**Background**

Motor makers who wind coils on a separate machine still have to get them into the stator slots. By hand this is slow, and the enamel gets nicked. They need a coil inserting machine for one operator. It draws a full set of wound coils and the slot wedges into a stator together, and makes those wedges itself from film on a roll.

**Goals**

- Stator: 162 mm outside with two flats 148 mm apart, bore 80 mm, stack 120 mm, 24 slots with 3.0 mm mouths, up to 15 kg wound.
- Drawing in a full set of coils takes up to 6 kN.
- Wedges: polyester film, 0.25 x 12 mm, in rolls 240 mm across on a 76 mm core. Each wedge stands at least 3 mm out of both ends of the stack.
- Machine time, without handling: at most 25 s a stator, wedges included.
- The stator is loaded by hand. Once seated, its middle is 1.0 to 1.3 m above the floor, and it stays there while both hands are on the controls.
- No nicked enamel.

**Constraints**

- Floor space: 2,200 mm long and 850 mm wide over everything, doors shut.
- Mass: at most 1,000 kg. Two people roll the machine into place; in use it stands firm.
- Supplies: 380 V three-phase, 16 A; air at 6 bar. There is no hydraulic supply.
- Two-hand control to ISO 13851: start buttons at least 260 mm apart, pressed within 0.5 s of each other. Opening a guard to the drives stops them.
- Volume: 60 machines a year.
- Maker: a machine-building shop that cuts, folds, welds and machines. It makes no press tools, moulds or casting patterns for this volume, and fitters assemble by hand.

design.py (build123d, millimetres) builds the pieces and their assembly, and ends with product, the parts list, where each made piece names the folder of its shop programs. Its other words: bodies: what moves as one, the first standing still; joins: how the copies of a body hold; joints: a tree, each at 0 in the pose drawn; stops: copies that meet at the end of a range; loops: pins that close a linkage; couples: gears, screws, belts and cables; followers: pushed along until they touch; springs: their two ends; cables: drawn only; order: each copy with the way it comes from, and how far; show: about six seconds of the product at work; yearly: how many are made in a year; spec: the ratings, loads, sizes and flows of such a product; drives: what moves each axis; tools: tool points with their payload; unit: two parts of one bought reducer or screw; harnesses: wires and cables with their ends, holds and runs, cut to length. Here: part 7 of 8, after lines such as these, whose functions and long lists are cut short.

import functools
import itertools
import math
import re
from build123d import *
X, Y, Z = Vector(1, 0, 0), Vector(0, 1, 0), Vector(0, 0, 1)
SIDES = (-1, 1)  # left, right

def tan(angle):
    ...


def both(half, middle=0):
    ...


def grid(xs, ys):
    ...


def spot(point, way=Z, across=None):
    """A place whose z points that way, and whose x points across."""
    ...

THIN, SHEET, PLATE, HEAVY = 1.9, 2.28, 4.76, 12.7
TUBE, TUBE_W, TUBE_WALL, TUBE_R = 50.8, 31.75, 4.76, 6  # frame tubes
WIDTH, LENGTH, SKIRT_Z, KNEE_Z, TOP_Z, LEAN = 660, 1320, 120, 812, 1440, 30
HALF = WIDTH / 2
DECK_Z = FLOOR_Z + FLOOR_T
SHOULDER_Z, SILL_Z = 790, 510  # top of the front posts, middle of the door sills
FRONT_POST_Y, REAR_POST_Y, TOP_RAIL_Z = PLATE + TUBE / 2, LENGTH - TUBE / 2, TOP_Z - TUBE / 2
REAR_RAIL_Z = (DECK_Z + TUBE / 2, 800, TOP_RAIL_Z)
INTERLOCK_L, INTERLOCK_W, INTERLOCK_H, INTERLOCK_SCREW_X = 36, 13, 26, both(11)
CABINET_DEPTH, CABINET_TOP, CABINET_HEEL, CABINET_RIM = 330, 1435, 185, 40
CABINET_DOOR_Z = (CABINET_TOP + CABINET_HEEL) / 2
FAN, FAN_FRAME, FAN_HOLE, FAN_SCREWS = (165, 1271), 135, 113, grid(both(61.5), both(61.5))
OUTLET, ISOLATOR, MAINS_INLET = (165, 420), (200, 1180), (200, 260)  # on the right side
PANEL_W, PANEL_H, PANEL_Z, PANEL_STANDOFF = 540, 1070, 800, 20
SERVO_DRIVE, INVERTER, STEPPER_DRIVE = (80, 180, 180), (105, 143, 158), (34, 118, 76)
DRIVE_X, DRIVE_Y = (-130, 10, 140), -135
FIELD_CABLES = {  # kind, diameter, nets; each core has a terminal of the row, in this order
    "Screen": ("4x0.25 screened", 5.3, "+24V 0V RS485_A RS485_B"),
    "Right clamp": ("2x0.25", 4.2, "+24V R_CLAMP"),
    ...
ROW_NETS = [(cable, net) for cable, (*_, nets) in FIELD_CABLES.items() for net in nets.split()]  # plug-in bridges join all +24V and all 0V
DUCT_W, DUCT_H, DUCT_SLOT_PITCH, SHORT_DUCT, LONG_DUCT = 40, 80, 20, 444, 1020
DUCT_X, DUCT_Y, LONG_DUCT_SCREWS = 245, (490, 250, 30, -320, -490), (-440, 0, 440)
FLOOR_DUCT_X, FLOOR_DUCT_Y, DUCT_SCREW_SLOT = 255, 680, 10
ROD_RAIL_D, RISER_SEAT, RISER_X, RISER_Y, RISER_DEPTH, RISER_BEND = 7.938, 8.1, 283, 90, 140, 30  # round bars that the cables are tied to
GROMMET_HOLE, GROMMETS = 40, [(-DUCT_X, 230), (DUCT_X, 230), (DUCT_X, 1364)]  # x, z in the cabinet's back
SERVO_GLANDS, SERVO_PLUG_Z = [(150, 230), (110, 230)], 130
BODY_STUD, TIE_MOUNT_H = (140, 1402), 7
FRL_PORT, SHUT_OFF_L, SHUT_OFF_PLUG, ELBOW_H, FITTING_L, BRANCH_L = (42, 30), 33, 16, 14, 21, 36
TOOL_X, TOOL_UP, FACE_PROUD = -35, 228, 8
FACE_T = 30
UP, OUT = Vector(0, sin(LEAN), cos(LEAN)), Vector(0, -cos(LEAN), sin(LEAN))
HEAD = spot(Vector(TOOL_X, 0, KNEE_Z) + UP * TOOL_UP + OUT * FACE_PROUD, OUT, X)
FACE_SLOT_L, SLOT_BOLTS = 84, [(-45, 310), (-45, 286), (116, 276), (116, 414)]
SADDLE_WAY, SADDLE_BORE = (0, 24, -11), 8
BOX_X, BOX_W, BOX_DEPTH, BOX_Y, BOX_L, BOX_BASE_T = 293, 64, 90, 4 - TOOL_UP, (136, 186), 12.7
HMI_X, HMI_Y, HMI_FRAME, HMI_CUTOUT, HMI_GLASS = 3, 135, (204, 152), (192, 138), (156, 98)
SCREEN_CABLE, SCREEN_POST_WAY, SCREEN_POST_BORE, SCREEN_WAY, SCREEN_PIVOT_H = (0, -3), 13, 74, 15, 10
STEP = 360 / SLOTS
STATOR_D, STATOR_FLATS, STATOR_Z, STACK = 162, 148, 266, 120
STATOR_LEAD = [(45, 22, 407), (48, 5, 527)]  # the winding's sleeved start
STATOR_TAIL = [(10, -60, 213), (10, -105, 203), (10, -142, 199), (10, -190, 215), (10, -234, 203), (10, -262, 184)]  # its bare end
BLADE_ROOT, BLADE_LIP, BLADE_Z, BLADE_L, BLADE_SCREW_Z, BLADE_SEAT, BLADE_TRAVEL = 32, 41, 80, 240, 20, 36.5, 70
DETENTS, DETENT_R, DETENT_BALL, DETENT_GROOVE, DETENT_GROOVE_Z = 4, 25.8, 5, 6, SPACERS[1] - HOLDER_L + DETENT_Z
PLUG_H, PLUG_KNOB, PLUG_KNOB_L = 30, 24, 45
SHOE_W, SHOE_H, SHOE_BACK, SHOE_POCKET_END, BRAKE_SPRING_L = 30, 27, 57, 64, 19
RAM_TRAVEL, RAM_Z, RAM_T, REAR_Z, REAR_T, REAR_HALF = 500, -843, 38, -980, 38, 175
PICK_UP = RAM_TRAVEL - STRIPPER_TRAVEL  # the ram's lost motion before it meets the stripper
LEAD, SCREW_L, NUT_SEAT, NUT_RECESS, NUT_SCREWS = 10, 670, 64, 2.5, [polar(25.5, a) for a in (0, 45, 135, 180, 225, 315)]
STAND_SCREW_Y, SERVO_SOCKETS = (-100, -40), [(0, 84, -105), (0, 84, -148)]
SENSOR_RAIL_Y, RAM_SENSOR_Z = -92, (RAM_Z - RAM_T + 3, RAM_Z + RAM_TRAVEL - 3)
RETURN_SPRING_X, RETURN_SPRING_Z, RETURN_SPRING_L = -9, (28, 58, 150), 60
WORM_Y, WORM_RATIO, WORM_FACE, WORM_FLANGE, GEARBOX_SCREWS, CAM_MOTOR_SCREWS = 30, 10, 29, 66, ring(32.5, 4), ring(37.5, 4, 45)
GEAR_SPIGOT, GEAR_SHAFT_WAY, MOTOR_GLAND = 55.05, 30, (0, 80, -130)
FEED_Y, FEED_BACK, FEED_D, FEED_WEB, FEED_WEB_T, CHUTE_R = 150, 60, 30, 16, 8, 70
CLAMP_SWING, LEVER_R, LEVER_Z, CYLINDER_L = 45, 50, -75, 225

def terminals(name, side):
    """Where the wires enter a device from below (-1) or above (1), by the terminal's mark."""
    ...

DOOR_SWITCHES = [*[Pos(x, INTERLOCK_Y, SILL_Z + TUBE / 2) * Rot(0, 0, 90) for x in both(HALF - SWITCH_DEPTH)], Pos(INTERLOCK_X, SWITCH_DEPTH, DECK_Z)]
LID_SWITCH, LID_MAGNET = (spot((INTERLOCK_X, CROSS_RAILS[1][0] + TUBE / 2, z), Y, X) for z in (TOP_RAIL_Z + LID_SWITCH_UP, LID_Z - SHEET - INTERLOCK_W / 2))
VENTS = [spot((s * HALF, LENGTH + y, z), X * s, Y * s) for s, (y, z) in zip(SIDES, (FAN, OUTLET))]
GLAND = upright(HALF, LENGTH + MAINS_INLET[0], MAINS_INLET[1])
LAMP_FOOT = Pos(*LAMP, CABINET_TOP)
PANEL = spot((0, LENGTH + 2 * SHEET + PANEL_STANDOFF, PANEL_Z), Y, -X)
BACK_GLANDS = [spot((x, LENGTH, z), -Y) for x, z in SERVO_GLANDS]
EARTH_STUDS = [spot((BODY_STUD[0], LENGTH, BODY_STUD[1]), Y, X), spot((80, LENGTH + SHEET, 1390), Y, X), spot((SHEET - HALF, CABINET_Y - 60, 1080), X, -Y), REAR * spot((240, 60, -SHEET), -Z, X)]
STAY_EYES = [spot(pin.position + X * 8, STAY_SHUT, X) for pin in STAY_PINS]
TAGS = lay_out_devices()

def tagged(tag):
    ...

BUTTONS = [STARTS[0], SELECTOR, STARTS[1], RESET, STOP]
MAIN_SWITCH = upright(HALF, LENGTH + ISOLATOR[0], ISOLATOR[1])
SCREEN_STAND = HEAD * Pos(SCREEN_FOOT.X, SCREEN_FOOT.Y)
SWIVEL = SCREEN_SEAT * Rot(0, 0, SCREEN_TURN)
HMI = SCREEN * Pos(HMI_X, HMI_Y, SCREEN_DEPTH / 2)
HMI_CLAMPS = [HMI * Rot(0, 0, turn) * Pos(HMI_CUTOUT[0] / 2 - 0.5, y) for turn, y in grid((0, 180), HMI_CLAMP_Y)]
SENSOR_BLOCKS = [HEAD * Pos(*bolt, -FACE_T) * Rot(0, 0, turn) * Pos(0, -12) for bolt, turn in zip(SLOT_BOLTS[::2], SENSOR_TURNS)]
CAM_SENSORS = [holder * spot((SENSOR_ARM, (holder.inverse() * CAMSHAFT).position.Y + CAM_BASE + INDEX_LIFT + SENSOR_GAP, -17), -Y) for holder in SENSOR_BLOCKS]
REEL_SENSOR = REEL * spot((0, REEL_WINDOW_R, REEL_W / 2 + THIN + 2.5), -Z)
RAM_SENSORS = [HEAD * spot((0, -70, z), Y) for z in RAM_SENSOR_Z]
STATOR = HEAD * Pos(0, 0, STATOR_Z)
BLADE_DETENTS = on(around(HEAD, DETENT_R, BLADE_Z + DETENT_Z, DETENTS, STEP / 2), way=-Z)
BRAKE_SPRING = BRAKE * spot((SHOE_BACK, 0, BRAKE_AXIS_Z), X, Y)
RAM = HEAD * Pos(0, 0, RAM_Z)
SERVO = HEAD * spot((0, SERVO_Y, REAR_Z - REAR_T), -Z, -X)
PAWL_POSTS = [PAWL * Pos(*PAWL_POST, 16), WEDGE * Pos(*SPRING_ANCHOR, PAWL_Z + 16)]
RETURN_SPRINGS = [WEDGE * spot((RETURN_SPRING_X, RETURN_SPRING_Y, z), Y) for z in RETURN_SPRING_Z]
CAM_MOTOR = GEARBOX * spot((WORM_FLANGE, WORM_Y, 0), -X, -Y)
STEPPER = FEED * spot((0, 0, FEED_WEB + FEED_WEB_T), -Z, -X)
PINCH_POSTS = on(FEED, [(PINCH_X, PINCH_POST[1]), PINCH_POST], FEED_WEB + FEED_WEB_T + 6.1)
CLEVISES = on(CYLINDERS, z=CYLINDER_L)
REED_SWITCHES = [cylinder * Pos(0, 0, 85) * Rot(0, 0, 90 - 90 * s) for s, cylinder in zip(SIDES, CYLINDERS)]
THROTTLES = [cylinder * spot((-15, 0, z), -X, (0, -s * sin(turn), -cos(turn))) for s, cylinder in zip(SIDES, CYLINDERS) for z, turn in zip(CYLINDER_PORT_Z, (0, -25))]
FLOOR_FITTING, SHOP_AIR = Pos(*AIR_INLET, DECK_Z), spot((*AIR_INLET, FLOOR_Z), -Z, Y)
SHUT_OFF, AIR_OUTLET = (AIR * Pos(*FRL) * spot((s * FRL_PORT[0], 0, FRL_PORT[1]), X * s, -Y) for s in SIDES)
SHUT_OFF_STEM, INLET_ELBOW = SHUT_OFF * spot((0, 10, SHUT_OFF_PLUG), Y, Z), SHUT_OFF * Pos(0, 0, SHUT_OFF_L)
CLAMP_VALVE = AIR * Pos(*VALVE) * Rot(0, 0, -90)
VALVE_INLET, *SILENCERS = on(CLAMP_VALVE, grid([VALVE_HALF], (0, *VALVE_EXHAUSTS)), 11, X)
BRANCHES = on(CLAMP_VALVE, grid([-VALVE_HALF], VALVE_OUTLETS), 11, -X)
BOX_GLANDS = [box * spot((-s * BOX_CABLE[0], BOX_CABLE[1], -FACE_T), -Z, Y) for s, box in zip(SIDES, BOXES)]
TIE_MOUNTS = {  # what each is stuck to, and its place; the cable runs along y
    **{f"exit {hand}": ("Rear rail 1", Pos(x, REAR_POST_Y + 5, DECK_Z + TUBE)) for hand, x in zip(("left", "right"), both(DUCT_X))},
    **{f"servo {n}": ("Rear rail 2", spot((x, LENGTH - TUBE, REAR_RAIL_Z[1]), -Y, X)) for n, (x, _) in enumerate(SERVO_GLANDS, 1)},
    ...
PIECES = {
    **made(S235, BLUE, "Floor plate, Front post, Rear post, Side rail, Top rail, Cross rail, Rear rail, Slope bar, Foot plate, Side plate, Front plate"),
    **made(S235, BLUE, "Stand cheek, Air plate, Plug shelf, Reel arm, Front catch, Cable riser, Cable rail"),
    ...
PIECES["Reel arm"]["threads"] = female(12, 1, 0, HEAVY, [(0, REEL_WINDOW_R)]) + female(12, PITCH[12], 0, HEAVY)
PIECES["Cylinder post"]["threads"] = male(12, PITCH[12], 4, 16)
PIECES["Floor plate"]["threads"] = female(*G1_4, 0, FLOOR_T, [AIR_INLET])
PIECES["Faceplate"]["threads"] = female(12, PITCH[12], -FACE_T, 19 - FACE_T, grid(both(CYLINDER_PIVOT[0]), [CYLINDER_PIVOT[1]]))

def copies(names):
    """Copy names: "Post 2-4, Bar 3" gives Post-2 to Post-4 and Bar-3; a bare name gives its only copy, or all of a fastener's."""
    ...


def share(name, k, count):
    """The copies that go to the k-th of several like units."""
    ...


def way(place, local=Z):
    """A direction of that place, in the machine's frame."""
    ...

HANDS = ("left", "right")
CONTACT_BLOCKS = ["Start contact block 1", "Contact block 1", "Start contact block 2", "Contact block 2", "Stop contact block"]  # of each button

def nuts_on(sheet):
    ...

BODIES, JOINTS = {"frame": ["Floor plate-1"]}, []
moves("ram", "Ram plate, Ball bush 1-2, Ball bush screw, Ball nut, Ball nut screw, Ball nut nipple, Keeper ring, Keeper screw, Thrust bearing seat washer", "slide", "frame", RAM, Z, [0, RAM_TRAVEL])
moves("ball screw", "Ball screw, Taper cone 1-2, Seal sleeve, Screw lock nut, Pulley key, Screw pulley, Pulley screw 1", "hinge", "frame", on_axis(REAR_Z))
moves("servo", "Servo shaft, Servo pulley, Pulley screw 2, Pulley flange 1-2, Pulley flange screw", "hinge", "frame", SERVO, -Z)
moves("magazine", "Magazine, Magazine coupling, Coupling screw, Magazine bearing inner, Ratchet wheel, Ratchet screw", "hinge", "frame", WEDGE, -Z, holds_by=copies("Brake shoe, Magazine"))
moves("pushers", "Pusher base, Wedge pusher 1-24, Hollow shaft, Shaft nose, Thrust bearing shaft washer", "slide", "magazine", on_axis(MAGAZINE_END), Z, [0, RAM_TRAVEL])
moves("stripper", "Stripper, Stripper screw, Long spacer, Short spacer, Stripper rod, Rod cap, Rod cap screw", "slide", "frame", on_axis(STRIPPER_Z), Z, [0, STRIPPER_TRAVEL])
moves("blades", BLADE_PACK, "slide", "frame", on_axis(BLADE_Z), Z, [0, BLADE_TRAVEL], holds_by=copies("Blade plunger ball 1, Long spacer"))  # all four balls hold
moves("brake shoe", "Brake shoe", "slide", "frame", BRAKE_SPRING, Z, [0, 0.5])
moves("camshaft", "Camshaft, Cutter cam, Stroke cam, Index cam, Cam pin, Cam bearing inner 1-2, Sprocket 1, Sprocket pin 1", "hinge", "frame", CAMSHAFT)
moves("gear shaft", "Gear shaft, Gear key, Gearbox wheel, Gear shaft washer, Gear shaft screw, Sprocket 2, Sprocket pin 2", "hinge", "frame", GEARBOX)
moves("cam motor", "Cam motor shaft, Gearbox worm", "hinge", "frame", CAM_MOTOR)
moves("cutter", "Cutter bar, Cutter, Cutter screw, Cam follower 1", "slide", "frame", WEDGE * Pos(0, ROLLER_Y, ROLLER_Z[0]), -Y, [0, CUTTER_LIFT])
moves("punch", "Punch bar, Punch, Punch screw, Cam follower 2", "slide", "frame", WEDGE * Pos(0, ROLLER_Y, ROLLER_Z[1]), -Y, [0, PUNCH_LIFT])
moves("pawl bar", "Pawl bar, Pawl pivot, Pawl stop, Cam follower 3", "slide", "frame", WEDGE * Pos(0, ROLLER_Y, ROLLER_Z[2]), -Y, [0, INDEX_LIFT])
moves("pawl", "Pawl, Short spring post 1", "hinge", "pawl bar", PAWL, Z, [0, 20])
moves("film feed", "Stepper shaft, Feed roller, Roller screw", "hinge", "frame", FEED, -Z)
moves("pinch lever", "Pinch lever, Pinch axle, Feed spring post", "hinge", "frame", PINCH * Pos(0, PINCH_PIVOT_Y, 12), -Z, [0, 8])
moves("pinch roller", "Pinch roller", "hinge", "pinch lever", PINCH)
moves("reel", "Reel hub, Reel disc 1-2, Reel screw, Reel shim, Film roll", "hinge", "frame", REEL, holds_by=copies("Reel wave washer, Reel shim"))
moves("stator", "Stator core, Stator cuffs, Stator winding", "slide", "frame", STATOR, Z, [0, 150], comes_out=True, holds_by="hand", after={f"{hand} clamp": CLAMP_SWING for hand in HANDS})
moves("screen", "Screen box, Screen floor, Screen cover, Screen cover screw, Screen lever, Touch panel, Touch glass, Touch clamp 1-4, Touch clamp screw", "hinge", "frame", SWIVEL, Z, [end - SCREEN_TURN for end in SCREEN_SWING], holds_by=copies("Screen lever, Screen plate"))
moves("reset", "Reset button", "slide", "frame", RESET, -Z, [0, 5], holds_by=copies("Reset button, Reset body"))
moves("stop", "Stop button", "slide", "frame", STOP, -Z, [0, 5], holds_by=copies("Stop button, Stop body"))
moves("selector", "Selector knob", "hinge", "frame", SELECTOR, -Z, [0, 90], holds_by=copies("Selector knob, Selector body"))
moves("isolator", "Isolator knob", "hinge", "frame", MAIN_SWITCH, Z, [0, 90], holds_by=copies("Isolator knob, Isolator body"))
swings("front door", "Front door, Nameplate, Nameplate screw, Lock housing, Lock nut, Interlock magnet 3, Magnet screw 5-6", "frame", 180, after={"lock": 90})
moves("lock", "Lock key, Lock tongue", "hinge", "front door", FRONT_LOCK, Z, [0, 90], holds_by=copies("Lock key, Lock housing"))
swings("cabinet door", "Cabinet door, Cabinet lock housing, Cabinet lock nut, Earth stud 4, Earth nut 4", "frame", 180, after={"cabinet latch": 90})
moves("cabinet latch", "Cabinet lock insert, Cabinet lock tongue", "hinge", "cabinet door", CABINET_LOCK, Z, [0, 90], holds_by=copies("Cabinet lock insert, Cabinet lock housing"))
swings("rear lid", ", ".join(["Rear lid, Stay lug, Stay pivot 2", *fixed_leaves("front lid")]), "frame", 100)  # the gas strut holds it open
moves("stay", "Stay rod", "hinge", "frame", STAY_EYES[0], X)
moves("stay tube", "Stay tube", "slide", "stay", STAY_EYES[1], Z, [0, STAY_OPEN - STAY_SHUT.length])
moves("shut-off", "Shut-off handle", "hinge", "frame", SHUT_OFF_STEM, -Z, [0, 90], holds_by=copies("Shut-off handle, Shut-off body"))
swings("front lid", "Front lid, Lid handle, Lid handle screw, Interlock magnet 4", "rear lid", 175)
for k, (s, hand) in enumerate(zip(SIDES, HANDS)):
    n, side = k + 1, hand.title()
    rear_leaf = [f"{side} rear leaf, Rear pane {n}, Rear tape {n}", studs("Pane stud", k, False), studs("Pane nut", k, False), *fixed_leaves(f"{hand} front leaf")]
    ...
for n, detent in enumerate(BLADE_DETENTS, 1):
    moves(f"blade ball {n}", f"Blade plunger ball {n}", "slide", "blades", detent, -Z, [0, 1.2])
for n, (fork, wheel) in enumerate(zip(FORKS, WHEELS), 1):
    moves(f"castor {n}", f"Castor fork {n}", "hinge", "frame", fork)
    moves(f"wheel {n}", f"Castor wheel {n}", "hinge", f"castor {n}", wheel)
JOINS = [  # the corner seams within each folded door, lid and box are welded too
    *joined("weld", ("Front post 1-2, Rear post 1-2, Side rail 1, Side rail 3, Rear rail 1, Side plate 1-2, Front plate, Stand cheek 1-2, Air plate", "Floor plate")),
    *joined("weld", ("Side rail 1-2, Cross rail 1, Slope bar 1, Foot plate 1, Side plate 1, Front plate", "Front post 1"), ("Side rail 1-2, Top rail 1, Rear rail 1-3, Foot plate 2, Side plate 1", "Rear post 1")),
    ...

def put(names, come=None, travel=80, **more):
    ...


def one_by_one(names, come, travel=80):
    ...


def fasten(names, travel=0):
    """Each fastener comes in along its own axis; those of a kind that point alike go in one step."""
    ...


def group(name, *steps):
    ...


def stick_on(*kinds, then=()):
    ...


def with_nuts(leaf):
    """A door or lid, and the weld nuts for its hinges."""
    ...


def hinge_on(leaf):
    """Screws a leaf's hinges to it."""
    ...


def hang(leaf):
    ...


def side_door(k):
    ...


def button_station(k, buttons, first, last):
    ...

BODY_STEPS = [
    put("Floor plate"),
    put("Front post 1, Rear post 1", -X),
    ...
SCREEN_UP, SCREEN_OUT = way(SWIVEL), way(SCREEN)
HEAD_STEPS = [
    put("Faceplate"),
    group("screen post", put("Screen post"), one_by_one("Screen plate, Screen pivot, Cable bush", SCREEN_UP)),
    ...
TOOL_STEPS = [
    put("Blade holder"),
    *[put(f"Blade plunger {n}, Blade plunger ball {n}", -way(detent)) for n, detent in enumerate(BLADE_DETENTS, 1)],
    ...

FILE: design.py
CABINET_STEPS = [
    group(
        "cabinet",
        put("Cabinet shell"),
        put("Earth stud 2", Y),
        put("Cross ledge 1-2", X, 700),
        put("Upright ledge 1", X),
        one_by_one("Upright ledge 2, Cabinet left side", -X),
        put("Cabinet right side", X),
        put("Latch jamb", Y),
        group("hinge jamb", put("Hinge jamb"), put(nuts_on("Hinge jamb"), -Y)),
        put("@hinge jamb", Y),
        put("Earth stud 3", X),
        put("Door seal", in_place="wound"),  # stuck on from the roll, after coating
        put("Filter fan", -X),
        put("Isolator body, Isolator knob", X),
        put("Power gland 1", X),
        one_by_one("Switch nut 6, Isolator contacts, Gland nut 1", -X),
        put("Power gland 2, Encoder gland, Grommet 1-3", -Y),
        put("Gland nut 2-3", path=[Y * 30, Z * 60, Y * 330]),
        stick_on("mains", then=[-X * 50, Y * 200]),
        put("Lamp stand, Green lens, Amber lens, Red lens", Z),
        fasten("Vent screw 1-4, Lamp screw"),
    ),
    put("@cabinet", Y, 120),
    *[put(f"Cabinet screw {n}, Cabinet screw {n + 3}", path=[Y * 60, Z * (CABINET_DOOR_Z - z), Y * CABINET_DEPTH]) for n, z in enumerate(REAR_RAIL_Z, 1)],
    put("Panel standoff 1-4", Y, 360),
    group(
        "device panel",
        put("Device panel"),
        put("DIN rail 1-3, Servo drive, Inverter, Stepper drive", Y),
        fasten("Rail screw"),
        one_by_one("End stop 1, Earth terminals, Main breaker, Contactor 1-2, Control breaker, Power supply, Branch breaker 1-2, End stop 2", -X, 480),
        one_by_one("End stop 3, Safety relay, Two-hand relay, Controller, End stop 4-5, Terminal row, End stop 6", -X, 480),
        put("Short duct 1-5, Long duct 1-2", Y),
        fasten("Duct screw 1-16"),
    ),
    put("@device panel", Y, 360),
    fasten("Panel screw"),
    put("Earth nut 1-2", path=[Y * 120, -Z * 60, Y * 250]),
    put("Earth nut 3", X),
    put("Short duct cover 1-5, Long duct cover 1-2", Y, 30),
    put("Long duct cover 3-4", Z, 30),
    group("cabinet door", with_nuts("cabinet door"), one_by_one("Earth stud 4, Earth nut 4", -Y), put("Cabinet lock housing, Cabinet lock insert", Y), put("Cabinet lock nut", -Y), hinge_on("cabinet door")),
    hang("cabinet door"),
    put("Cabinet lock tongue", path=[-Y * 142, Z * (OUTLET[1] - CABINET_DOOR_Z), X * 200]),
    put("Outlet filter", X),
    fasten("Vent screw 5-8"),
]

CONTROL_STEPS = [
    put("Left box base, Right box base", OUT),
    fasten("Box base screw"),
    group(
        "screen",
        put("Screen box"),
        put("Screen floor", -SCREEN_OUT),
        put("Touch panel, Touch glass", SCREEN_OUT),
        *[put(f"Touch clamp {n}", path=[way(clamp, X) * 3.5, -SCREEN_OUT * 100]) for n, clamp in enumerate(HMI_CLAMPS, 1)],
        fasten("Touch clamp screw", 100),
    ),
    put("@screen", SCREEN_UP, 200),
    put("Screen lever", -SCREEN_UP, 30),
]

STEPS = [  # each weldment is coated before anything is screwed to it
    *BODY_STEPS,
    group("head", *HEAD_STEPS),
    put("@head", OUT, 1300),
    fasten("Faceplate screw, Faceplate dowel, Stand washer, Stand screw"),
    group("tool", *TOOL_STEPS),
    put("@tool", OUT, 500),
    fasten("Housing screw"),
    *[put(spacer, OUT, 480, aside={f"Blade plunger ball-{n}": -way(detent) for n, detent in enumerate(BLADE_DETENTS, 1)}) for spacer in ("Short spacer", "Long spacer")],
    put("Stripper", OUT, 350),
    fasten("Stripper screw"),
    put("Stator core, Stator cuffs, Stator winding", OUT, 300),
    *[group(f"{hand} arm", put(f"Clamp arm {k + 1}"), put(f"{hand.title()} jaw", -OUT), fasten(share("Jaw screw", k, 2))) + put(f"@{hand} arm", OUT, 120) for k, hand in enumerate(HANDS)],
    fasten("Arm screw"),
    *CONTROL_STEPS,
    group("reel", put("Reel hub"), put("Reel disc 1", -X), one_by_one("Film roll, Reel disc 2", X), fasten("Reel screw")),
    put("Proximity sensor 5", X, 400),
    put("Sensor nut 9", X, 400),
    put("Reel drag washer", -X, 340),
    put("@reel", -X, 340),
    one_by_one("Reel shim, Reel wave washer", -X, 340),
    fasten("Reel axle"),
    put("Film strip", in_place="threaded"),
    *CABINET_STEPS,
    button_station(0, ["Start body 1, Start button 1", "Selector body, Selector knob"], 1, 2),
    button_station(1, ["Start body 2, Start button 2", "Reset body, Reset button", "Stop body, Stop button"], 3, 5),
    put("Screen cover", path=[-SCREEN_OUT * 19, SCREEN_UP * 250]),
    put("Screen cover screw 1, Screen cover screw 3", path=[-SCREEN_UP * 8, SCREEN_OUT * 200]),
    fasten("Box screw, Screen cover screw 2, Screen cover screw 4"),
    group("tray", put("Tray"), put("Tray cheek 1", -X), put("Tray cheek 2", X), put("Tray mat", Z)),
    put("@tray", -Y, 300),
    *[put(names, path=[-Y * 120, OUT * 250]) for names in ("Faceplate rest 1-2", "Rest screw")],
    put("Alignment plug", path=[Z * (PLUG_KNOB_L + 2), -Y * 250]),
    group(
        "front door",
        with_nuts("front door"),
        put("Nameplate", -Y),
        fasten("Nameplate screw"),
        put("Lock housing, Lock key", -Y),
        put("Lock nut, Interlock magnet 3", Y),
        put("Magnet screw 5-6", path=[Z * 31, Y * 80]),
        hinge_on("front door"),
    ),
    hang("front door"),
    put("Lock tongue", path=[Y * 40, Z * 200 - X * 20, Y * 80, X * 220]),  # this and the other three tongues go on while their doors stand open
    side_door(0),
    put("Latch tongue 1", path=[X * 14, -Z * 100, Y * 40, X * 700]),
    side_door(1),
    put("Latch tongue 2", path=[-X * 14, Y * 100, -X * 70, Y * 800, Z * 1000]),
    put("Lid bar", Z),
    fasten("Lid bar screw"),
    group("rear lid", with_nuts("rear lid"), put("Stay lug", -Z), hinge_on("rear lid")),
    hang("rear lid"),
    put("Stay rod, Stay tube", path=[X * 60, -Z * 100, -Y * 450, Z * 200]),
    put("Stay pivot", path=[X * 60, -Z * 100, -Y * 450, Z * 200]),
    group("front lid", with_nuts("front lid"), put("Lid handle", Z), put("Interlock magnet 4", -Z), fasten("Lid handle screw"), hinge_on("front lid")),
    hang("front lid"),
    put("Side screen 1-2", OUT, 560),
    fasten("Side screen screw"),
]

# ======== Wiring and air hoses

STAND_OUT = {"ferrule": 5, "ring": 11, "M12": 40, "M23": 64, "pluggable": 10, "D-sub": 34}  # from the socket to the free cable
ANGLED_PLUG = (30, 10)  # the same for an angled M12 plug: out, aside
CORE_COLOURS = "white brown green yellow grey pink blue red black violet".split()  # DIN 47100
LOW, MIDDLE, HIGH, EARTH = 18, 28, 42, "green-yellow"  # layers in each duct
BRANCH_WIDTH = {"PLC": 6, "K4": 5}  # terminals to a branch; other devices have one branch a side
DRESSED_R, WIRED_AFTER, HARNESSES = 8, "Panel screw-4", []


def at(frame, *point):
    return (frame * Pos(*point)).position


class Harness:
    """Ends and holds are stations; each free length follows from the way between two of them."""

    def __init__(self, name, after=WIRED_AFTER):
        self.ends, self.holds, self.runs, self.wires, self.cables, self.stations, self.landings = {}, {}, [], [], [], {}, {}
        HARNESSES.append({"name": name, "after": after, "ends": self.ends, "holds": self.holds, "runs": self.runs, "wires": self.wires, "cables": self.cables})

    def end(self, name, copy, by, place, **more):
        self.ends[name] = {**({"on": copies(copy)[0]} if copy else {}), "by": by, "at": place.position, "along" if by == "strip" else "out": way(place), "row": way(place, X), **more}
        straight = at(place, 0, 0, STAND_OUT.get(by.split()[0], 0)), way(place)
        self.stations[name] = (at(place, 0, 0, ANGLED_PLUG[0]) + more["exit"] * ANGLED_PLUG[1], more["exit"]) if "exit" in more else straight
        return name

    def hold(self, point, along, name=None, **how):
        name = name or f"tie {len(self.holds) + 1}"
        self.holds[name], self.stations[name] = {**how, "at": Vector(point), "along": along}, (Vector(point), along)
        return name

    def tie(self, copy, point, along):
        return self.hold(point, along, tie=copies(copy)[0])

    def mount(self, name, d):
        place = TIE_MOUNTS[name][1]
        return self.hold(at(place, 0, 0, TIE_MOUNT_H + d / 2 + 0.3), way(place, Y), name, tie=f"Tie mount-{list(TIE_MOUNTS).index(name) + 1}")

    def mounts(self, kind, d):
        return [self.mount(name, d) for name in TIE_MOUNTS if name.startswith(kind)]

    def gland(self, copy, place):
        return self.hold(at(place, 0, 0, 8), way(place), "gland", by=copies(copy)[0])

    def heading(self, station, toward):
        point, along = self.stations[station]
        return along if "out" in self.ends.get(station, {}) or along.dot(toward - point) > 0 else -along

    def run(self, *stops, slack=0, **words):
        via, first, points = [stops[0]], stops[0], []
        for stop in stops[1:]:
            if not isinstance(stop, str):
                points.append(Vector(stop))
                continue
            path = [self.stations[first][0], *points, self.stations[stop][0]]
            if words.get("dressed"):
                turns = [(b - a).get_angle(c - b) for a, b, c in zip(path, path[1:], path[2:])]
                length = Polyline(path).length - DRESSED_R * sum(2 * tan(turn / 2) - math.radians(turn) for turn in turns)
            else:
                length = Spline(path, tangents=[self.heading(first, path[1]), -self.heading(stop, path[-2])]).length
            via += [math.ceil(length + slack), *points, stop]
            first, points = stop, []
        self.runs.append({"via": via, **words})

    def cable(self, kind, d, start, end, cores):
        self.cables.append({"kind": f"{kind} cable", "d": d, "from": start, "to": end, "cores": [list(core) for core in cores]})

    # ---- On the device panel

    def terminal(self, tag, mark, side=None):
        """The pin of a device's terminal. Neighbouring terminals share a branch."""
        name, x, y = TAGS[tag]
        side = side or next(s for s in SIDES if mark in terminals(name, s))
        row = terminals(name, side)
        branch = f"{tag} {'upper' if side > 0 else 'lower'} {ROW_NETS[int(mark) - 1][0] if tag == 'X1' else list(row).index(mark) // BRANCH_WIDTH.get(tag, len(row)) + 1}"
        self.landings.setdefault(branch, (tag, side, {}))[2][mark] = row[mark] + Vector(x, y)
        return f"{branch}.{mark}"

    def connect(self, size, amps, nets):
        """Daisy chains through terminals; X1 is the next free terminal of that net in the row."""
        for net, chain in nets:
            pins = []
            for stop in chain.split(", "):
                if stop == "X1":
                    taken = {mark for tag, side, marks in self.landings.values() if tag == "X1" and side > 0 for mark in marks}
                    pins.append(self.terminal("X1", next(str(k) for k, (_, other) in enumerate(ROW_NETS, 1) if other == net and str(k) not in taken), 1))
                else:
                    pins.append(stop if "." in stop else self.terminal(*stop.split()))
            self.wires += [[net, start, end, size, amps] for start, end in zip(pins, pins[1:])]

    def field_cable(self, name, end, amps, pins=None, colours=CORE_COLOURS):
        """From its terminals in the row to a device."""
        cores = [(net, *self.terminal("X1", str(k), -1).split(".")) for k, (cable, net) in enumerate(ROW_NETS, 1) if cable == name]
        kind, d, _ = FIELD_CABLES[name]
        self.cable(kind, d, cores[0][1], end, [(net, mark, str(pin), colour, amps) for (net, _, mark), pin, colour in zip(cores, pins or itertools.count(1), colours)])

    def junction(self, x, y, layer):
        return self.hold(at(PANEL, x, y, layer), Z if abs(x) == DUCT_X else X, f"duct {x} {y}")

    def lay_in_ducts(self, feed, layer, more=()):
        """Each branch leaves its duct by the nearest free slot; the ducts are fed from one side."""
        branches, taken = [*more], set()
        for branch, (tag, side, pins) in sorted(self.landings.items(), key=lambda landing: min(pin.X for pin in landing[1][2].values())):
            middle = sum(pins.values(), Vector()) / len(pins)
            self.end(branch, tagged(tag), "ferrule", PANEL * spot(middle, Y * side, X), pins={mark: at(PANEL, point) for mark, point in pins.items()}, fitted_in_place=True)
            y = min((y for y in DUCT_Y if (y - middle.Y) * side > 0), key=lambda y: abs(y - middle.Y))
            x = min((x for x in range(-200, 201, DUCT_SLOT_PITCH) if (x, y, side) not in taken), key=lambda x: abs(x - middle.X))
            taken.add((x, y, side))
            if any(cable["from"] == branch and cable["d"] > 6 for cable in self.cables):  # a thick cable lies beside the bundle, and its jacket ends in the duct
                branches.append([(feed, y), at(PANEL, middle.X, y + side * 14, layer), branch])
            else:
                branches.append([(x, y), at(PANEL, x, y - side * (DUCT_W / 2 + 6), layer), at(PANEL, middle + Y * side * 14), branch])
        rows = sorted({y for (_, y), *_ in branches})
        lines = [[(feed, y) for y in rows], *[sorted({(feed, y), *[slot for slot, *_ in branches if slot[1] == y]}) for y in rows]]
        stretches = branches + [list(pair) for line in lines for pair in itertools.pairwise(line)]
        for place in sorted({place for line in lines for place in line}):
            meeting = [stops if stops[0] == place else stops[::-1] for stops in stretches if place in (stops[0], stops[-1])]
            stretches = [stops for stops in stretches if place not in (stops[0], stops[-1])]
            if len(meeting) == 2 and "duct {} {}".format(*place) not in self.holds:  # only a corner
                stretches.append([*meeting[0][:0:-1], at(PANEL, *place, layer), *meeting[1][1:]])
            else:
                stretches += [[self.junction(*place, layer), *stops[1:]] for stops in meeting]
        for stops in stretches:
            middle = at(PANEL.inverse(), Polyline([self.stations[stop][0] if isinstance(stop, str) else stop for stop in stops]) @ 0.5)
            ducts = [f"Long duct-{1 + (feed < 0)}"] * (abs(middle.X) > SHORT_DUCT / 2) + [f"Short duct-{n}" for n, y in enumerate(DUCT_Y, 1) if abs(middle.Y - y) < 15]
            self.run(*stops, dressed=True, **{"in": duct for duct in ducts[:1]})

    # ---- In the body

    def sensor(self, name, n, place, **angled):
        self.field_cable(name, name, 0.02, (1, 3, 4), ("brown", "blue", "black"))  # IEC 60947-5-2
        return self.end(name, f"Proximity sensor {n}", "M12 4", place * spot((0, 0, -60), -Z), **angled)

    def lead(self, name, copy, place, amps=0.05):
        self.field_cable(name, name, amps)
        return self.end(name, copy, "lead", place)

    def earth_ring(self, n):
        return self.end(f"stud {n}", f"Earth stud {n}", "ring M5", spot(at(EARTH_STUDS[n - 1], 0, 0, 6), -Z, way(EARTH_STUDS[n - 1])))


def wire_power():
    loom, phases = Harness("Power"), list(zip((1, 2, 3), ("brown", "black", "grey")))
    supply = loom.end("supply", None, "open", GLAND * spot((0, 0, 45), -Z))
    strip = loom.end("strip", None, "strip", MAIN_SWITCH * spot((0, -100, -15), Y))
    loom.cable("4x2.5", 9.6, supply, strip, [*[(f"L{k}", str(k), str(k), colour, 6) for k, colour in phases], ("PE", "4", "4", EARTH, 0)])
    loom.run(supply, loom.gland("Power gland 1", GLAND), at(GLAND, 0, 70, -65), *loom.mounts("mains", 9.6), strip)
    line, load = (loom.end(name, "Isolator contacts", "ferrule", MAIN_SWITCH * spot((0, 24 * s, -45), Y * s, X), pitch=13) for name, s in zip(("line", "load"), SIDES))
    corner = loom.junction(-DUCT_X, DUCT_Y[0], LOW)
    up, forward = PANEL_Z + DUCT_Y[0] - ISOLATOR[1], at(PANEL, 0, 0, LOW).Y - MAIN_SWITCH.position.Y
    meet = loom.hold(at(MAIN_SWITCH, -45, up, -45), Y, "over the isolator")
    loom.run(strip, at(MAIN_SWITCH, 0, -82, -15), at(MAIN_SWITCH, 0, -45, -45), line, dressed=True)
    loom.run(strip, at(MAIN_SWITCH, 0, -90, -15), at(MAIN_SWITCH, -36, -55, -15), at(MAIN_SWITCH, -36, up - 40, -45), meet, dressed=True)
    loom.run(load, at(MAIN_SWITCH, 0, up, -45), meet, dressed=True)
    loom.run(meet, at(MAIN_SWITCH, forward, up, -45), corner, dressed=True, cover="sleeve")
    lugs = {loom.earth_ring(n): -round(EARTH_STUDS[n - 1].position.X) for n in (1, 2)}
    for k, colour in phases:
        upper, lower = 2 * k - 1, 2 * k
        loom.connect(f"2.5 mm2 {colour}", 6, [(f"L{k}", f"strip.{k}, line.{k}")])
        loom.connect("2.5 mm2 black", 6, [(f"1L{k}", f"load.{k}, Q1 {upper}"), (f"2L{k}", f"Q1 {lower}, K1 {lower}" + f", Q2 {lower}" * (k < 3))])
        loom.connect("2.5 mm2 black", 6, [(f"3L{k}", f"K1 {upper}, K2 {upper}"), (f"4L{k}", f"K2 {lower}, T1 L{k}, T2 L{k}")])
    loom.connect("1.5 mm2 black", 1, [("5L1", "Q2 1, G1 L1"), ("5L2", "Q2 3, G1 L2")])
    loom.connect(f"2.5 mm2 {EARTH}", 0, [("PE", chain) for chain in ("strip.4, PE 1", "PE 2, stud 1.1", "PE 3, stud 2.1", "PE 4, G1 PE", "PE 5, T1 PE", "PE 10, T2 PE")] + [("PE>0V", "PE 11, G1 M1")])
    loom.lay_in_ducts(-DUCT_X, LOW, [[(x, DUCT_Y[0]), at(PANEL, x, DUCT_Y[0] + 45, LOW), loom.stations[lug][0] - Z * 22, lug] for lug, x in lugs.items()])

    bond = Harness("Door bond", "@cabinet door")
    bond.run(bond.earth_ring(3), at(EARTH_STUDS[3], 0, 0, 45) - Z * 60 - X * 30, bond.earth_ring(4), slack=40)
    bond.connect(f"2.5 mm2 flex {EARTH}", 0, [("PE", "stud 3.1, stud 4.1")])


def wire_controls():
    loom = Harness("Controls")
    loom.connect("1.5 mm2 blue", 4, [("24V_SUPPLY", "G1 P1, F1 2"), ("24V_SUPPLY", "G1 P2, F2 2")])
    loom.connect("1.5 mm2 white", 6, [("0V", "G1 M2, X1")])
    loom.connect("0.75 mm2 blue", 3, [("+24V", "F1 1, X1"), ("24V_DRIVES", "F2 1, K3 23, T1 P24"), ("24V_FEED", "K3 24, T3 P24")])
    loom.connect("0.75 mm2 white", 2, [("0V", "X1, T1 M24"), ("0V", "X1, T3 M24")])
    loom.connect("0.5 mm2 white", 0.5, [("0V", f"X1, {chain}") for chain in ("PLC M", "K3 A2, K4 A2", "K2 A2, K1 A2", "T2 COM")])
    nets = [("+24V", f"X1, {chain}") for chain in ("PLC L", "K3 A1, K4 A1", "K3 13, K4 13", "K3 33")]
    nets += [("COILS", "K3 14, K2 A1, K1 A1"), ("GUARDS_SHUT", "K3 34, K4 23, PLC X8"), ("BOTH_HANDS", "K4 14, PLC X9"), ("TORQUE_ON", "K4 24, T1 STO")]
    nets += [("MONITOR", "K3 S33, K1 22"), ("MONITOR2", "K1 21, K2 21"), ("FEEDBACK", "K2 22, X1"), ("RESET", "X1, K3 S34"), ("HANDS_READY", "K4 Y1, K4 Y2")]
    for c in (1, 2):
        nets += [(f"CH{c}_1", f"K3 S{c}1, X1"), *[(f"CH{c}_{n}", "X1, X1") for n in range(2, 6)], (f"CH{c}_6", f"X1, K3 S{c}2")]
        nets += [(f"{'LR'[c - 1]}_{contact}", f"X1, K4 T{c}{k}") for k, contact in enumerate(("NO", "NO2", "NC", "NC2"), 1)]
    nets += [(net, f"X1, PLC X{k}") for k, net in enumerate("RAM_HOME RAM_END CAM_HOME CAM_COUNT REEL L_CLAMP R_CLAMP MODE".split())]
    nets += [("RAM_READY", "T1 RDY, PLC X10"), ("CAM_FAULT", "T2 ERR, PLC X11"), ("RAM_ON", "PLC Y4, T1 ON"), ("CAM_RUN", "PLC Y5, T2 RUN")]
    nets += [("RAM_PULSE", "PLC Y0, T1 PUL"), ("RAM_WAY", "PLC Y1, T1 DIR"), ("FEED_PULSE", "PLC Y2, T3 PUL"), ("FEED_WAY", "PLC Y3, T3 DIR")]
    nets += [(net, f"PLC Y{k}, X1") for k, net in enumerate(("VALVE", "GREEN", "AMBER", "RED"), 6)]
    loom.connect("0.5 mm2 blue", 0.2, nets)
    data = [(net, loom.terminal("PLC", net[-1]).split("."), loom.terminal("X1", str(k), 1).split(".")) for k, (_, net) in enumerate(ROW_NETS, 1) if net.startswith("RS485")]
    loom.cable("2x0.25 screened", 4.7, data[0][1][0], data[0][2][0], [(net, port[1], row[1], colour, 0.01) for (net, port, row), colour in zip(data, CORE_COLOURS)])
    corner = loom.junction(DUCT_X, DUCT_Y[0], HIGH)
    loom.run(loom.lead("Fan", "Filter fan", VENTS[0] * spot((FAN_HOLE / 2 - 0.5, 19, -35), X), 0.25), at(PANEL, HALF - 35, DUCT_Y[0], HIGH), corner, dressed=True)
    loom.lay_in_ducts(DUCT_X, HIGH)

    lamp = Harness("Lamp")
    foot = lamp.lead("Lamp", "Lamp stand", LAMP_FOOT * spot((3.1, 0, 2), -Z), 0.06)
    lamp.lay_in_ducts(DUCT_X, LOW, [[(DUCT_X, DUCT_Y[0]), at(PANEL, DUCT_X, LONG_DUCT / 2 + 30, LOW), lamp.stations[foot][0] - Z * 30, foot]])


def wire_side(k):
    """The signal cables of one side: along the floor duct and up the riser."""
    s, hand, side = SIDES[k], HANDS[k], HANDS[k].title()
    loom, riser, duct = Harness(f"{side} signals"), f"Cable riser {k + 1}", f"Long duct-{k + 3}"

    def on_slope(y, r):
        return loom.tie(riser, at(HEAD, s * (RISER_X - ROD_RAIL_D / 2 - r) - TOOL_X, y, -RISER_DEPTH), UP)

    def in_duct(y):
        return loom.hold((s * FLOOR_DUCT_X, FLOOR_DUCT_Y + y, DECK_Z + LOW), Y, f"floor duct {y}")

    r, layer = ((6.5, MIDDLE), (9.5, LOW))[k]
    *foot, sill, hip = (loom.tie(riser, (s * (RISER_X - ROD_RAIL_D / 2 - r), RISER_Y, z), Z) for z in (245, 360, 470, 600))
    floor = [in_duct(y) for y in ((490, 40, -490), both(-490))[k]]
    knee, clamp = on_slope(-235, r - 0.5), on_slope(-90, (2.5, 7)[k])
    loom.run(loom.junction(-s * 200, DUCT_Y[-1], layer), (s * DUCT_X, LENGTH + 40, GROMMETS[k][1] + 38), loom.mount(f"exit {hand}", 2 * r + 1), floor[0], cover="sleeve")
    loom.run(*floor, dressed=True, **{"in": duct})
    loom.run(floor[-1], *foot, sill, hip, knee, cover="sleeve")
    loom.run(knee, clamp)
    loom.run(loom.lead(f"{side} door", f"Interlock switch {k + 1}", DOOR_SWITCHES[k] * spot((-INTERLOCK_L / 2, 0, INTERLOCK_H / 2), -X)), sill)
    loom.run(loom.lead(f"{side} clamp", f"Reed switch {k + 1}", REED_SWITCHES[k] * spot((0, 19, -14), -Z), 0.01), clamp)

    station, gland = f"{side} station", BOX_GLANDS[k]
    strip = loom.end(station, None, "strip", gland * spot((0, 0, -FACE_T - BOX_BASE_T + 4), -Z))
    loom.field_cable(station, strip, 0.05)
    loom.run(knee, loom.gland(f"{side} box gland", gland), strip)
    cores = zip(FIELD_CABLES[station][2].split(), itertools.count(1), CORE_COLOURS)
    for n, count in (((1, 4), (2, 2)), ((3, 4), (4, 2), (5, 4)))[k]:
        back = BUTTONS[n - 1] * spot((0, 0, -47), -Z, X)
        pins = {str(pin): at(back, x, y) for pin, (x, y) in enumerate(grid(both(13), both(8))[:count], 1)}
        loom.run(strip, loom.end(f"button {n}", CONTACT_BLOCKS[n - 1], "ferrule", back, pins=pins), slack=40)
        loom.wires += [[net, f"{strip}.{core}", f"button {n}.{pin}", f"0.5 mm2 {colour}", 0.05] for pin, (net, core, colour) in zip(pins, cores)]

    if s < 0:
        rail = [loom.tie("Sensor rail", at(HEAD, -HEAVY - 2.5, SENSOR_RAIL_Y, z), OUT) for z in range(-470, -911, -110)]
        rear = loom.mount("rear plate", 7.3)
        loom.run(loom.sensor("Ram sensor 2", 4, RAM_SENSORS[1], exit=-OUT, row=X), *rail, rear, *loom.mounts("ram", 7.3), floor[1])
        loom.run(loom.sensor("Ram sensor 1", 3, RAM_SENSORS[0], exit=-OUT, row=X), rear)
    else:
        *waist, screen, saddle, top = (on_slope(y, size) for y, size in ((15, 6.5), (120, 6.5), (230, 6), (370, 5), (440, 4.8)))
        loom.run(clamp, *waist, screen, saddle, top, cover="sleeve")
        loom.run(loom.sensor("Cam sensor 2", 2, CAM_SENSORS[1], exit=way(SENSOR_BLOCKS[1], -X), row=OUT), at(HEAD, 170, 286, -43), loom.mount("cam", 4.3), screen)
        loom.run(loom.sensor("Cam sensor 1", 1, CAM_SENSORS[0]), *[at(HEAD * Pos(*SLOT_BOLTS[3], -FACE_T), *SADDLE_WAY) + X * x for x in both(12)], saddle)
        loom.run(loom.lead("Lid", "Interlock switch 4", LID_SWITCH * spot((INTERLOCK_L / 2, 0, INTERLOCK_H / 2), X)), loom.mount("lid", 4.8), top)
        loom.run(loom.sensor("Reel sensor", 5, REEL_SENSOR, exit=Z, row=Y), *loom.mounts("reel", 4.3), (280, 500, 1370), top)
        loom.field_cable("Screen", "Screen", 0.4)
        post = [at(SCREEN_STAND, *SCREEN_CABLE, z) for z in (SCREEN_POST_BORE - 10, 40, -FACE_T - 5)]
        loom.run(loom.end("Screen", "Touch panel", "pluggable 3.81 4", HMI * spot((-HMI_X, 0.5 - HMI_CUTOUT[1] / 2, -27), -Y, X), fitted_in_place=True), at(SWIVEL, 0, 0, 12), *post, screen, slack=4)
        loom.run(loom.lead("Front door", "Interlock switch 3", DOOR_SWITCHES[2] * spot((INTERLOCK_L / 2, 0, INTERLOCK_H / 2), X)), loom.mount("door", 4.8), floor[-1])
        loom.run(loom.lead("Valve", "Clamp valve", CLAMP_VALVE * spot((13, 64, 37), X), 0.13), *loom.mounts("valve", 5), floor[-1])
    loom.lay_in_ducts(-s * 200, layer)


def wire_servo():
    power = [("RAM_U", "black", 5.4), ("RAM_V", "brown", 5.4), ("PE", EARTH, 0), ("BRAKE+", "red", 0.8), ("BRAKE-", "white", 0.8), ("RAM_W", "grey", 5.4)]
    encoder = [(net, colour, 0.1) for net, colour in zip(("ENCODER_5V", "ENCODER_0V", "DATA+", "DATA-", "CLOCK+", "CLOCK-"), CORE_COLOURS)]
    kinds = (("Servo power", "6x1.5 screened", 10, "M23 6", "pluggable 5.08 6", power), ("Servo encoder", "8x0.25 screened", 6.8, "M23 12", "D-sub 9", encoder))
    for k, (name, kind, d, motor_plug, drive_plug, cores) in enumerate(kinds):
        loom, x = Harness(name), SERVO_GLANDS[k][0]
        motor = loom.end("motor", "Servo case", motor_plug, SERVO * spot(SERVO_SOCKETS[k], Y))
        drive = loom.end("drive", "Servo drive", drive_plug, PANEL * spot((-x, DRIVE_Y - SERVO_DRIVE[1] / 2, SERVO_PLUG_Z), -Y, Z), fitted_in_place=True)
        arch, heel = (x - 80, 1160 + 20 * k, 1010 - 50 * k), (x, LENGTH - 125, 350)
        loom.run(motor, arch, loom.mount(f"servo {k + 1}", d), heel, loom.gland(("Power gland 2", "Encoder gland")[k], BACK_GLANDS[k]), at(PANEL, -x, -450, SERVO_PLUG_Z - 10), drive)
        loom.cable(kind, d, drive, motor, [(net, str(pin), str(pin), colour, amps) for pin, (net, colour, amps) in enumerate(cores, 1)])


def wire_wedge_motors():
    """Along the cable rail, down the power duct and in under their drives."""
    cam = [("U", "brown", 0.6), ("V", "black", 0.6), ("W", "grey", 0.6), ("E", EARTH, 0)]
    feed = [(mark, colour, 2.8) for mark, colour in zip(("A1", "A2", "B1", "B2"), CORE_COLOURS)]
    for s, name, tag, size, d, cores in ((1, "Cam", "T2", 1, 7.5, cam), (-1, "Feed", "T3", 0.5, 6.2, feed)):
        loom, x, y = Harness(f"{name} motor"), DUCT_X + s * (ROD_RAIL_D + d + 0.6) / 2, DUCT_Y[3] + 8 * s
        ties = [loom.tie("Cable rail", (x, along, TOP_Z - TUBE - 5), Y) for along in (range(620, 1201, 145) if s > 0 else range(700, 1201, 120))]
        if s > 0:
            loom.run(loom.end("motor", "Cam motor case", "lead", CAM_MOTOR * spot(MOTOR_GLAND, -Z)), (x - 10, 480, 1350), *ties)
        else:
            riser = [loom.tie("Cable riser 2", at(HEAD, RISER_X - TOOL_X, up, -RISER_DEPTH - (ROD_RAIL_D + d) / 2), UP) for up in (190, 330)]
            loom.run(loom.end("motor", "Stepper case", "lead", STEPPER * spot((0, -28.2, -68), -Y)), loom.mount("stepper", d), *riser, *ties)
        drive, across, _ = TAGS[tag]
        pins = {mark: at(PANEL, point + Vector(across, DRIVE_Y)) for mark, point in terminals(drive, -1).items()}
        end = loom.end("drive", drive, "ferrule", spot(sum(pins.values(), Vector()) / 4, -Z, X), pins=pins)
        slot_x = DUCT_SLOT_PITCH * round(across / DUCT_SLOT_PITCH)
        mouth, strip = loom.hold(at(PANEL, -x, 450, HIGH), Z, "duct mouth"), loom.end("strip", None, "strip", PANEL * spot((slot_x - 25, y, LOW), X))
        loom.run(ties[-1], (x, LENGTH, GROMMETS[2][1]), at(PANEL, -x, 510, HIGH), mouth, cover="sleeve")
        loom.run(mouth, at(PANEL, -x, y + 80, HIGH if s > 0 else LOW), at(PANEL, -x, y, HIGH - 10 if s > 0 else LOW), strip, dressed=True, **{"in": "Long duct-2"})
        loom.run(strip, at(PANEL, slot_x, y, LOW), at(PANEL, slot_x, DUCT_Y[3] + 35, LOW), loom.stations[end][0] - Z * 15, end, dressed=True)
        nets = [("PE" if mark == "E" else f"{name.upper()}_{mark}", str(pin), mark, colour, amps) for pin, (mark, colour, amps) in enumerate(cores, 1)]
        loom.cable(f"4x{size} screened", d, "motor", strip, [(net, pin, pin, colour, amps) for net, pin, _, colour, amps in nets])
        loom.wires += [[net, f"strip.{pin}", f"drive.{mark}", f"{size} mm2 {colour}", amps] for net, pin, mark, colour, amps in nets]


def hose(name, size, start, end, mount=None, *points):
    loom, d = Harness(name), int(size[0])
    ends = [loom.end(label, copy, "fitting", place) for label, (copy, place) in zip(("inlet", "outlet"), (start, end))]
    behind_rail = [(TIE_MOUNTS[mount][1].position.X, FRONT_POST_Y + 45, SHOULDER_Z), loom.mount(mount, d)] if mount else []
    loom.run(ends[0], *behind_rail, *points, ends[1], slack=4 * bool(mount))
    loom.cables.append({"kind": f"PU hose {size}", "d": d, "from": "inlet", "to": "outlet"})


def pipe_air():
    straight, angled = Pos(0, 0, FITTING_L), spot((FITTING_L, 0, ELBOW_H), X)
    hose("Shop air", "8x5", ("Floor fitting", FLOOR_FITTING * straight), ("Inlet elbow", INLET_ELBOW * angled))
    hose("Valve air", "6x4", ("Outlet fitting", AIR_OUTLET * straight), ("Supply fitting", VALVE_INLET * straight))
    for n, (k, end) in enumerate(grid((0, 1), (0, 1)), 1):
        branch = f"Branch fitting {end + 1}", BRANCHES[end] * Pos(7 * SIDES[k], 0, BRANCH_L)
        hose(f"{HANDS[k].title()} clamp {('shut', 'open')[end]}", "6x4", branch, (f"Throttle {n}", THROTTLES[n - 1] * angled), f"hose {n}", *[at(HEAD, SIDES[k] * 190, -20, -95)] * end)


wire_power()
wire_side(1)
wire_side(0)
wire_controls()
wire_servo()
wire_wedge_motors()
pipe_air()

# ======== Product


def coil_lead(d, finish, points):
    points = [(HEAD * Pos(point)).position for point in points]
    ways = [(after - before).normalized() for before, after in zip(points[:1] + points, points[1:] + points[-1:])]
    return {"d": d, "finish": finish, "through": [["stator", point, along] for point, along in zip(points, ways)]}


def mate(copy, name, place, axis=Z):
    return [copy, name, place.position, way(place, axis)]


CLAMPS_OPEN, CLAMPS_SHUT = ({f"{hand} clamp": angle for hand in HANDS} for angle in (CLAMP_SWING, 0))
WEDGE_FEED = round(math.degrees(2 * (STACK + 10) / FEED_D))  # a wedge stands 5 out of each end of the stack

product = {
    "name": "Inclined servo stator coil inserter",
    "yearly": 60,
    "pieces": PIECES,
    "bodies": BODIES,
    "joins": JOINS,
    "joints": JOINTS,
    "stops": [
        {"joint": "ram", "at": 0, "between": copies("Ball bush 1, Buffer collar 1")},
        {"joint": "ram", "at": RAM_TRAVEL, "between": copies("Ball bush 1, Buffer collar 3")},
        *[{"joint": "blades", "at": end, "between": copies("Stop ring, Wedge guide 1")} for end in (0, BLADE_TRAVEL)],
        {"joint": "stator", "at": 0, "between": copies("Stator core, Wedge guide 1")},
        {"joint": "pawl", "at": 0, "between": copies("Pawl, Pawl stop")},
        *[{"joint": f"{hand} clamp", "at": CLAMP_SWING, "between": copies(f"Clamp lever {n}, Clamp stop {n}")} for n, hand in enumerate(HANDS, 1)],
    ],
    "loops": [
        {"between": ["pushers", "ram"], "at": RAM.position, "axis": OUT},
        {"between": ["stay tube", "rear lid"], "at": STAY_EYES[1].position, "axis": X},
        *[{"between": [f"{hand} piston", f"{hand} clamp"], "at": clevis.position, "axis": OUT} for hand, clevis in zip(HANDS, CLEVISES)],
    ],

    "couples": [
        {"follows": "ball screw", "drive": "ram", "ratio": -360 / LEAD, "between": copies("Ball screw, Ball nut"), "unit": True},
        {"follows": "servo", "drive": "ball screw", "between": copies("Servo pulley, Screw pulley"), "belt": "Timing belt-1"},
        {"follows": "gear shaft", "drive": "camshaft", "between": copies("Sprocket 2, Sprocket 1"), "belt": "Roller chain-1"},
        {"follows": "cam motor", "drive": "gear shaft", "ratio": WORM_RATIO, "between": copies("Gearbox worm, Gearbox wheel"), "unit": True},
        {"follows": "pinch roller", "drive": "film feed", "between": copies("Pinch roller, Feed roller"), "friction": True},  # the film runs between them
    ],
    "followers": [
        {"joint": "stripper", "between": copies("Short spacer, Shaft nose"), "toward": -1},  # where the coils hold it, the rod cap pulls it home
        {"joint": "blades", "between": copies("Blade holder, Stripper"), "toward": 1},  # the sprung balls draw them along, and the wire's drag keeps them at their stop
        *[{"joint": f"blade ball {n}", "between": copies(f"Blade plunger ball {n}, Long spacer, Short spacer"), "toward": -1} for n in range(1, DETENTS + 1)],
        {"joint": "cutter", "between": copies("Cam follower 1, Cutter cam"), "toward": -1},
        {"joint": "punch", "between": copies("Cam follower 2, Stroke cam"), "toward": -1},
        {"joint": "pawl bar", "between": copies("Cam follower 3, Index cam"), "toward": -1},
        {"joint": "pawl", "between": copies("Pawl, Ratchet wheel"), "toward": -1},
        {"joint": "brake shoe", "between": copies("Brake shoe, Magazine"), "toward": -1},
    ],
    "springs": [
        *[
            {"copy": f"Return spring-{n}", "from": ["frame", seat.position], "to": [slide, seat.position + UP * RETURN_SPRING_L]}
            for n, seat, slide in zip((1, 2, 3), RETURN_SPRINGS, ("cutter", "punch", "punch"))
        ],
        {"copy": "Brake spring-1", "from": ["brake shoe", BRAKE_SPRING.position], "to": ["frame", at(BRAKE_SPRING, 0, 0, BRAKE_SPRING_L)]},
        {"copy": "Pawl spring-1", "from": ["pawl", PAWL_POSTS[0].position], "to": ["frame", PAWL_POSTS[1].position]},
        {"copy": "Pinch spring-1", "from": ["pinch lever", PINCH_POSTS[0].position], "to": ["frame", PINCH_POSTS[1].position]},
    ],
    # Supplies: 380 V 3-phase 6 A to the isolator and main breaker; 24 V 10 A from the power supply, behind the control breaker; shop air, 6 bar.
    # Ram servo, 5.4 A, and its brake, 24 V 0.8 A: servo drive T1, by the servo power cable; its encoder by the servo encoder cable.
    # Cam motor, 0.6 A: inverter T2, by the cam motor cable. Film stepper, 2.8 A: stepper drive T3, by the feed motor cable.
    # Clamp valve, 0.13 A: output Y6, by the right signals. Lamp: Y7 to Y9, by its own cable. Fan, 0.25 A: breaker F1, by its lead.
    # Ram sensors: inputs X0 and X1, left clamp switch: X5, selector: X7, all by the left signals.
    # Cam sensors: X2 and X3, reel sensor: X4, right clamp switch: X6, screen: RS485, all by the right signals.
    # Stop button and four door interlocks, in series through both signal harnesses: safety relay K3, which drops both contactors and the stepper's supply.
    # Start buttons, by the cable of each station: two-hand relay K4; the servo drive gives torque only while it holds.
    "cables": [coil_lead(4, "#e8e2d2 plastic", STATOR_LEAD), coil_lead(1.5, "copper", STATOR_TAIL)],  # loose ends of the work's winding
    "harnesses": HARNESSES,
    "drives": [
        {"joint": "ram", "by": copies("Servo case, Servo shaft"), "rated": 8000, "peak": 24000, "speed": 167, "brake": True},
        {"joint": "camshaft", "by": copies("Cam motor case, Cam motor shaft"), "rated": 10, "peak": 20, "speed": 810, "brake": False},
        {"joint": "film feed", "by": copies("Stepper case, Stepper shaft"), "rated": 1.2, "peak": 1.9, "speed": 2300, "brake": False},
        *[{"joint": f"{hand} clamp", "by": copies(f"Cylinder barrel {n}, Cylinder rod {n}"), "rated": 11, "peak": 13, "speed": 90, "brake": False} for n, hand in enumerate(HANDS, 1)],
    ],
    "tools": [{"on": "Wedge guide-1", "at": STATOR.position + OUT * STACK / 2, "payload_kg": 15}],
    "order": sum(STEPS, []),
    "show": [
        {"move": {**CLAMPS_OPEN, "camshaft": 45}, "seconds": 0.6},
        {"move": {"stator": 150, "camshaft": 150, "magazine": STEP, "film feed": WEDGE_FEED}, "seconds": 0.6},
        {"move": {"stator": 0, "camshaft": 360}, "seconds": 0.8},  # cuts and punches a wedge
        {"move": {**CLAMPS_SHUT, "left start": 4, "right start": 4}, "seconds": 0.6},
        {"move": {"ram": PICK_UP}, "seconds": 0.7, "steady": True},  # wedges come up behind the wire
        {"move": {"ram": PICK_UP + BLADE_TRAVEL}, "seconds": 0.4, "steady": True},
        {"move": {"ram": RAM_TRAVEL}, "seconds": 0.8, "steady": True},  # the stripper draws the coils in
        {"move": {"ram": PICK_UP}, "seconds": 0.4, "steady": True},
        {"move": {"ram": 0}, "seconds": 0.5, "steady": True},
        {"move": {**CLAMPS_OPEN, "left start": 0, "right start": 0, "left latch": 90, "right latch": 90}, "seconds": 0.5},
        {"move": {"stator": 150, "left front leaf": 120, "right front leaf": 120}, "seconds": 0.8},
    ],
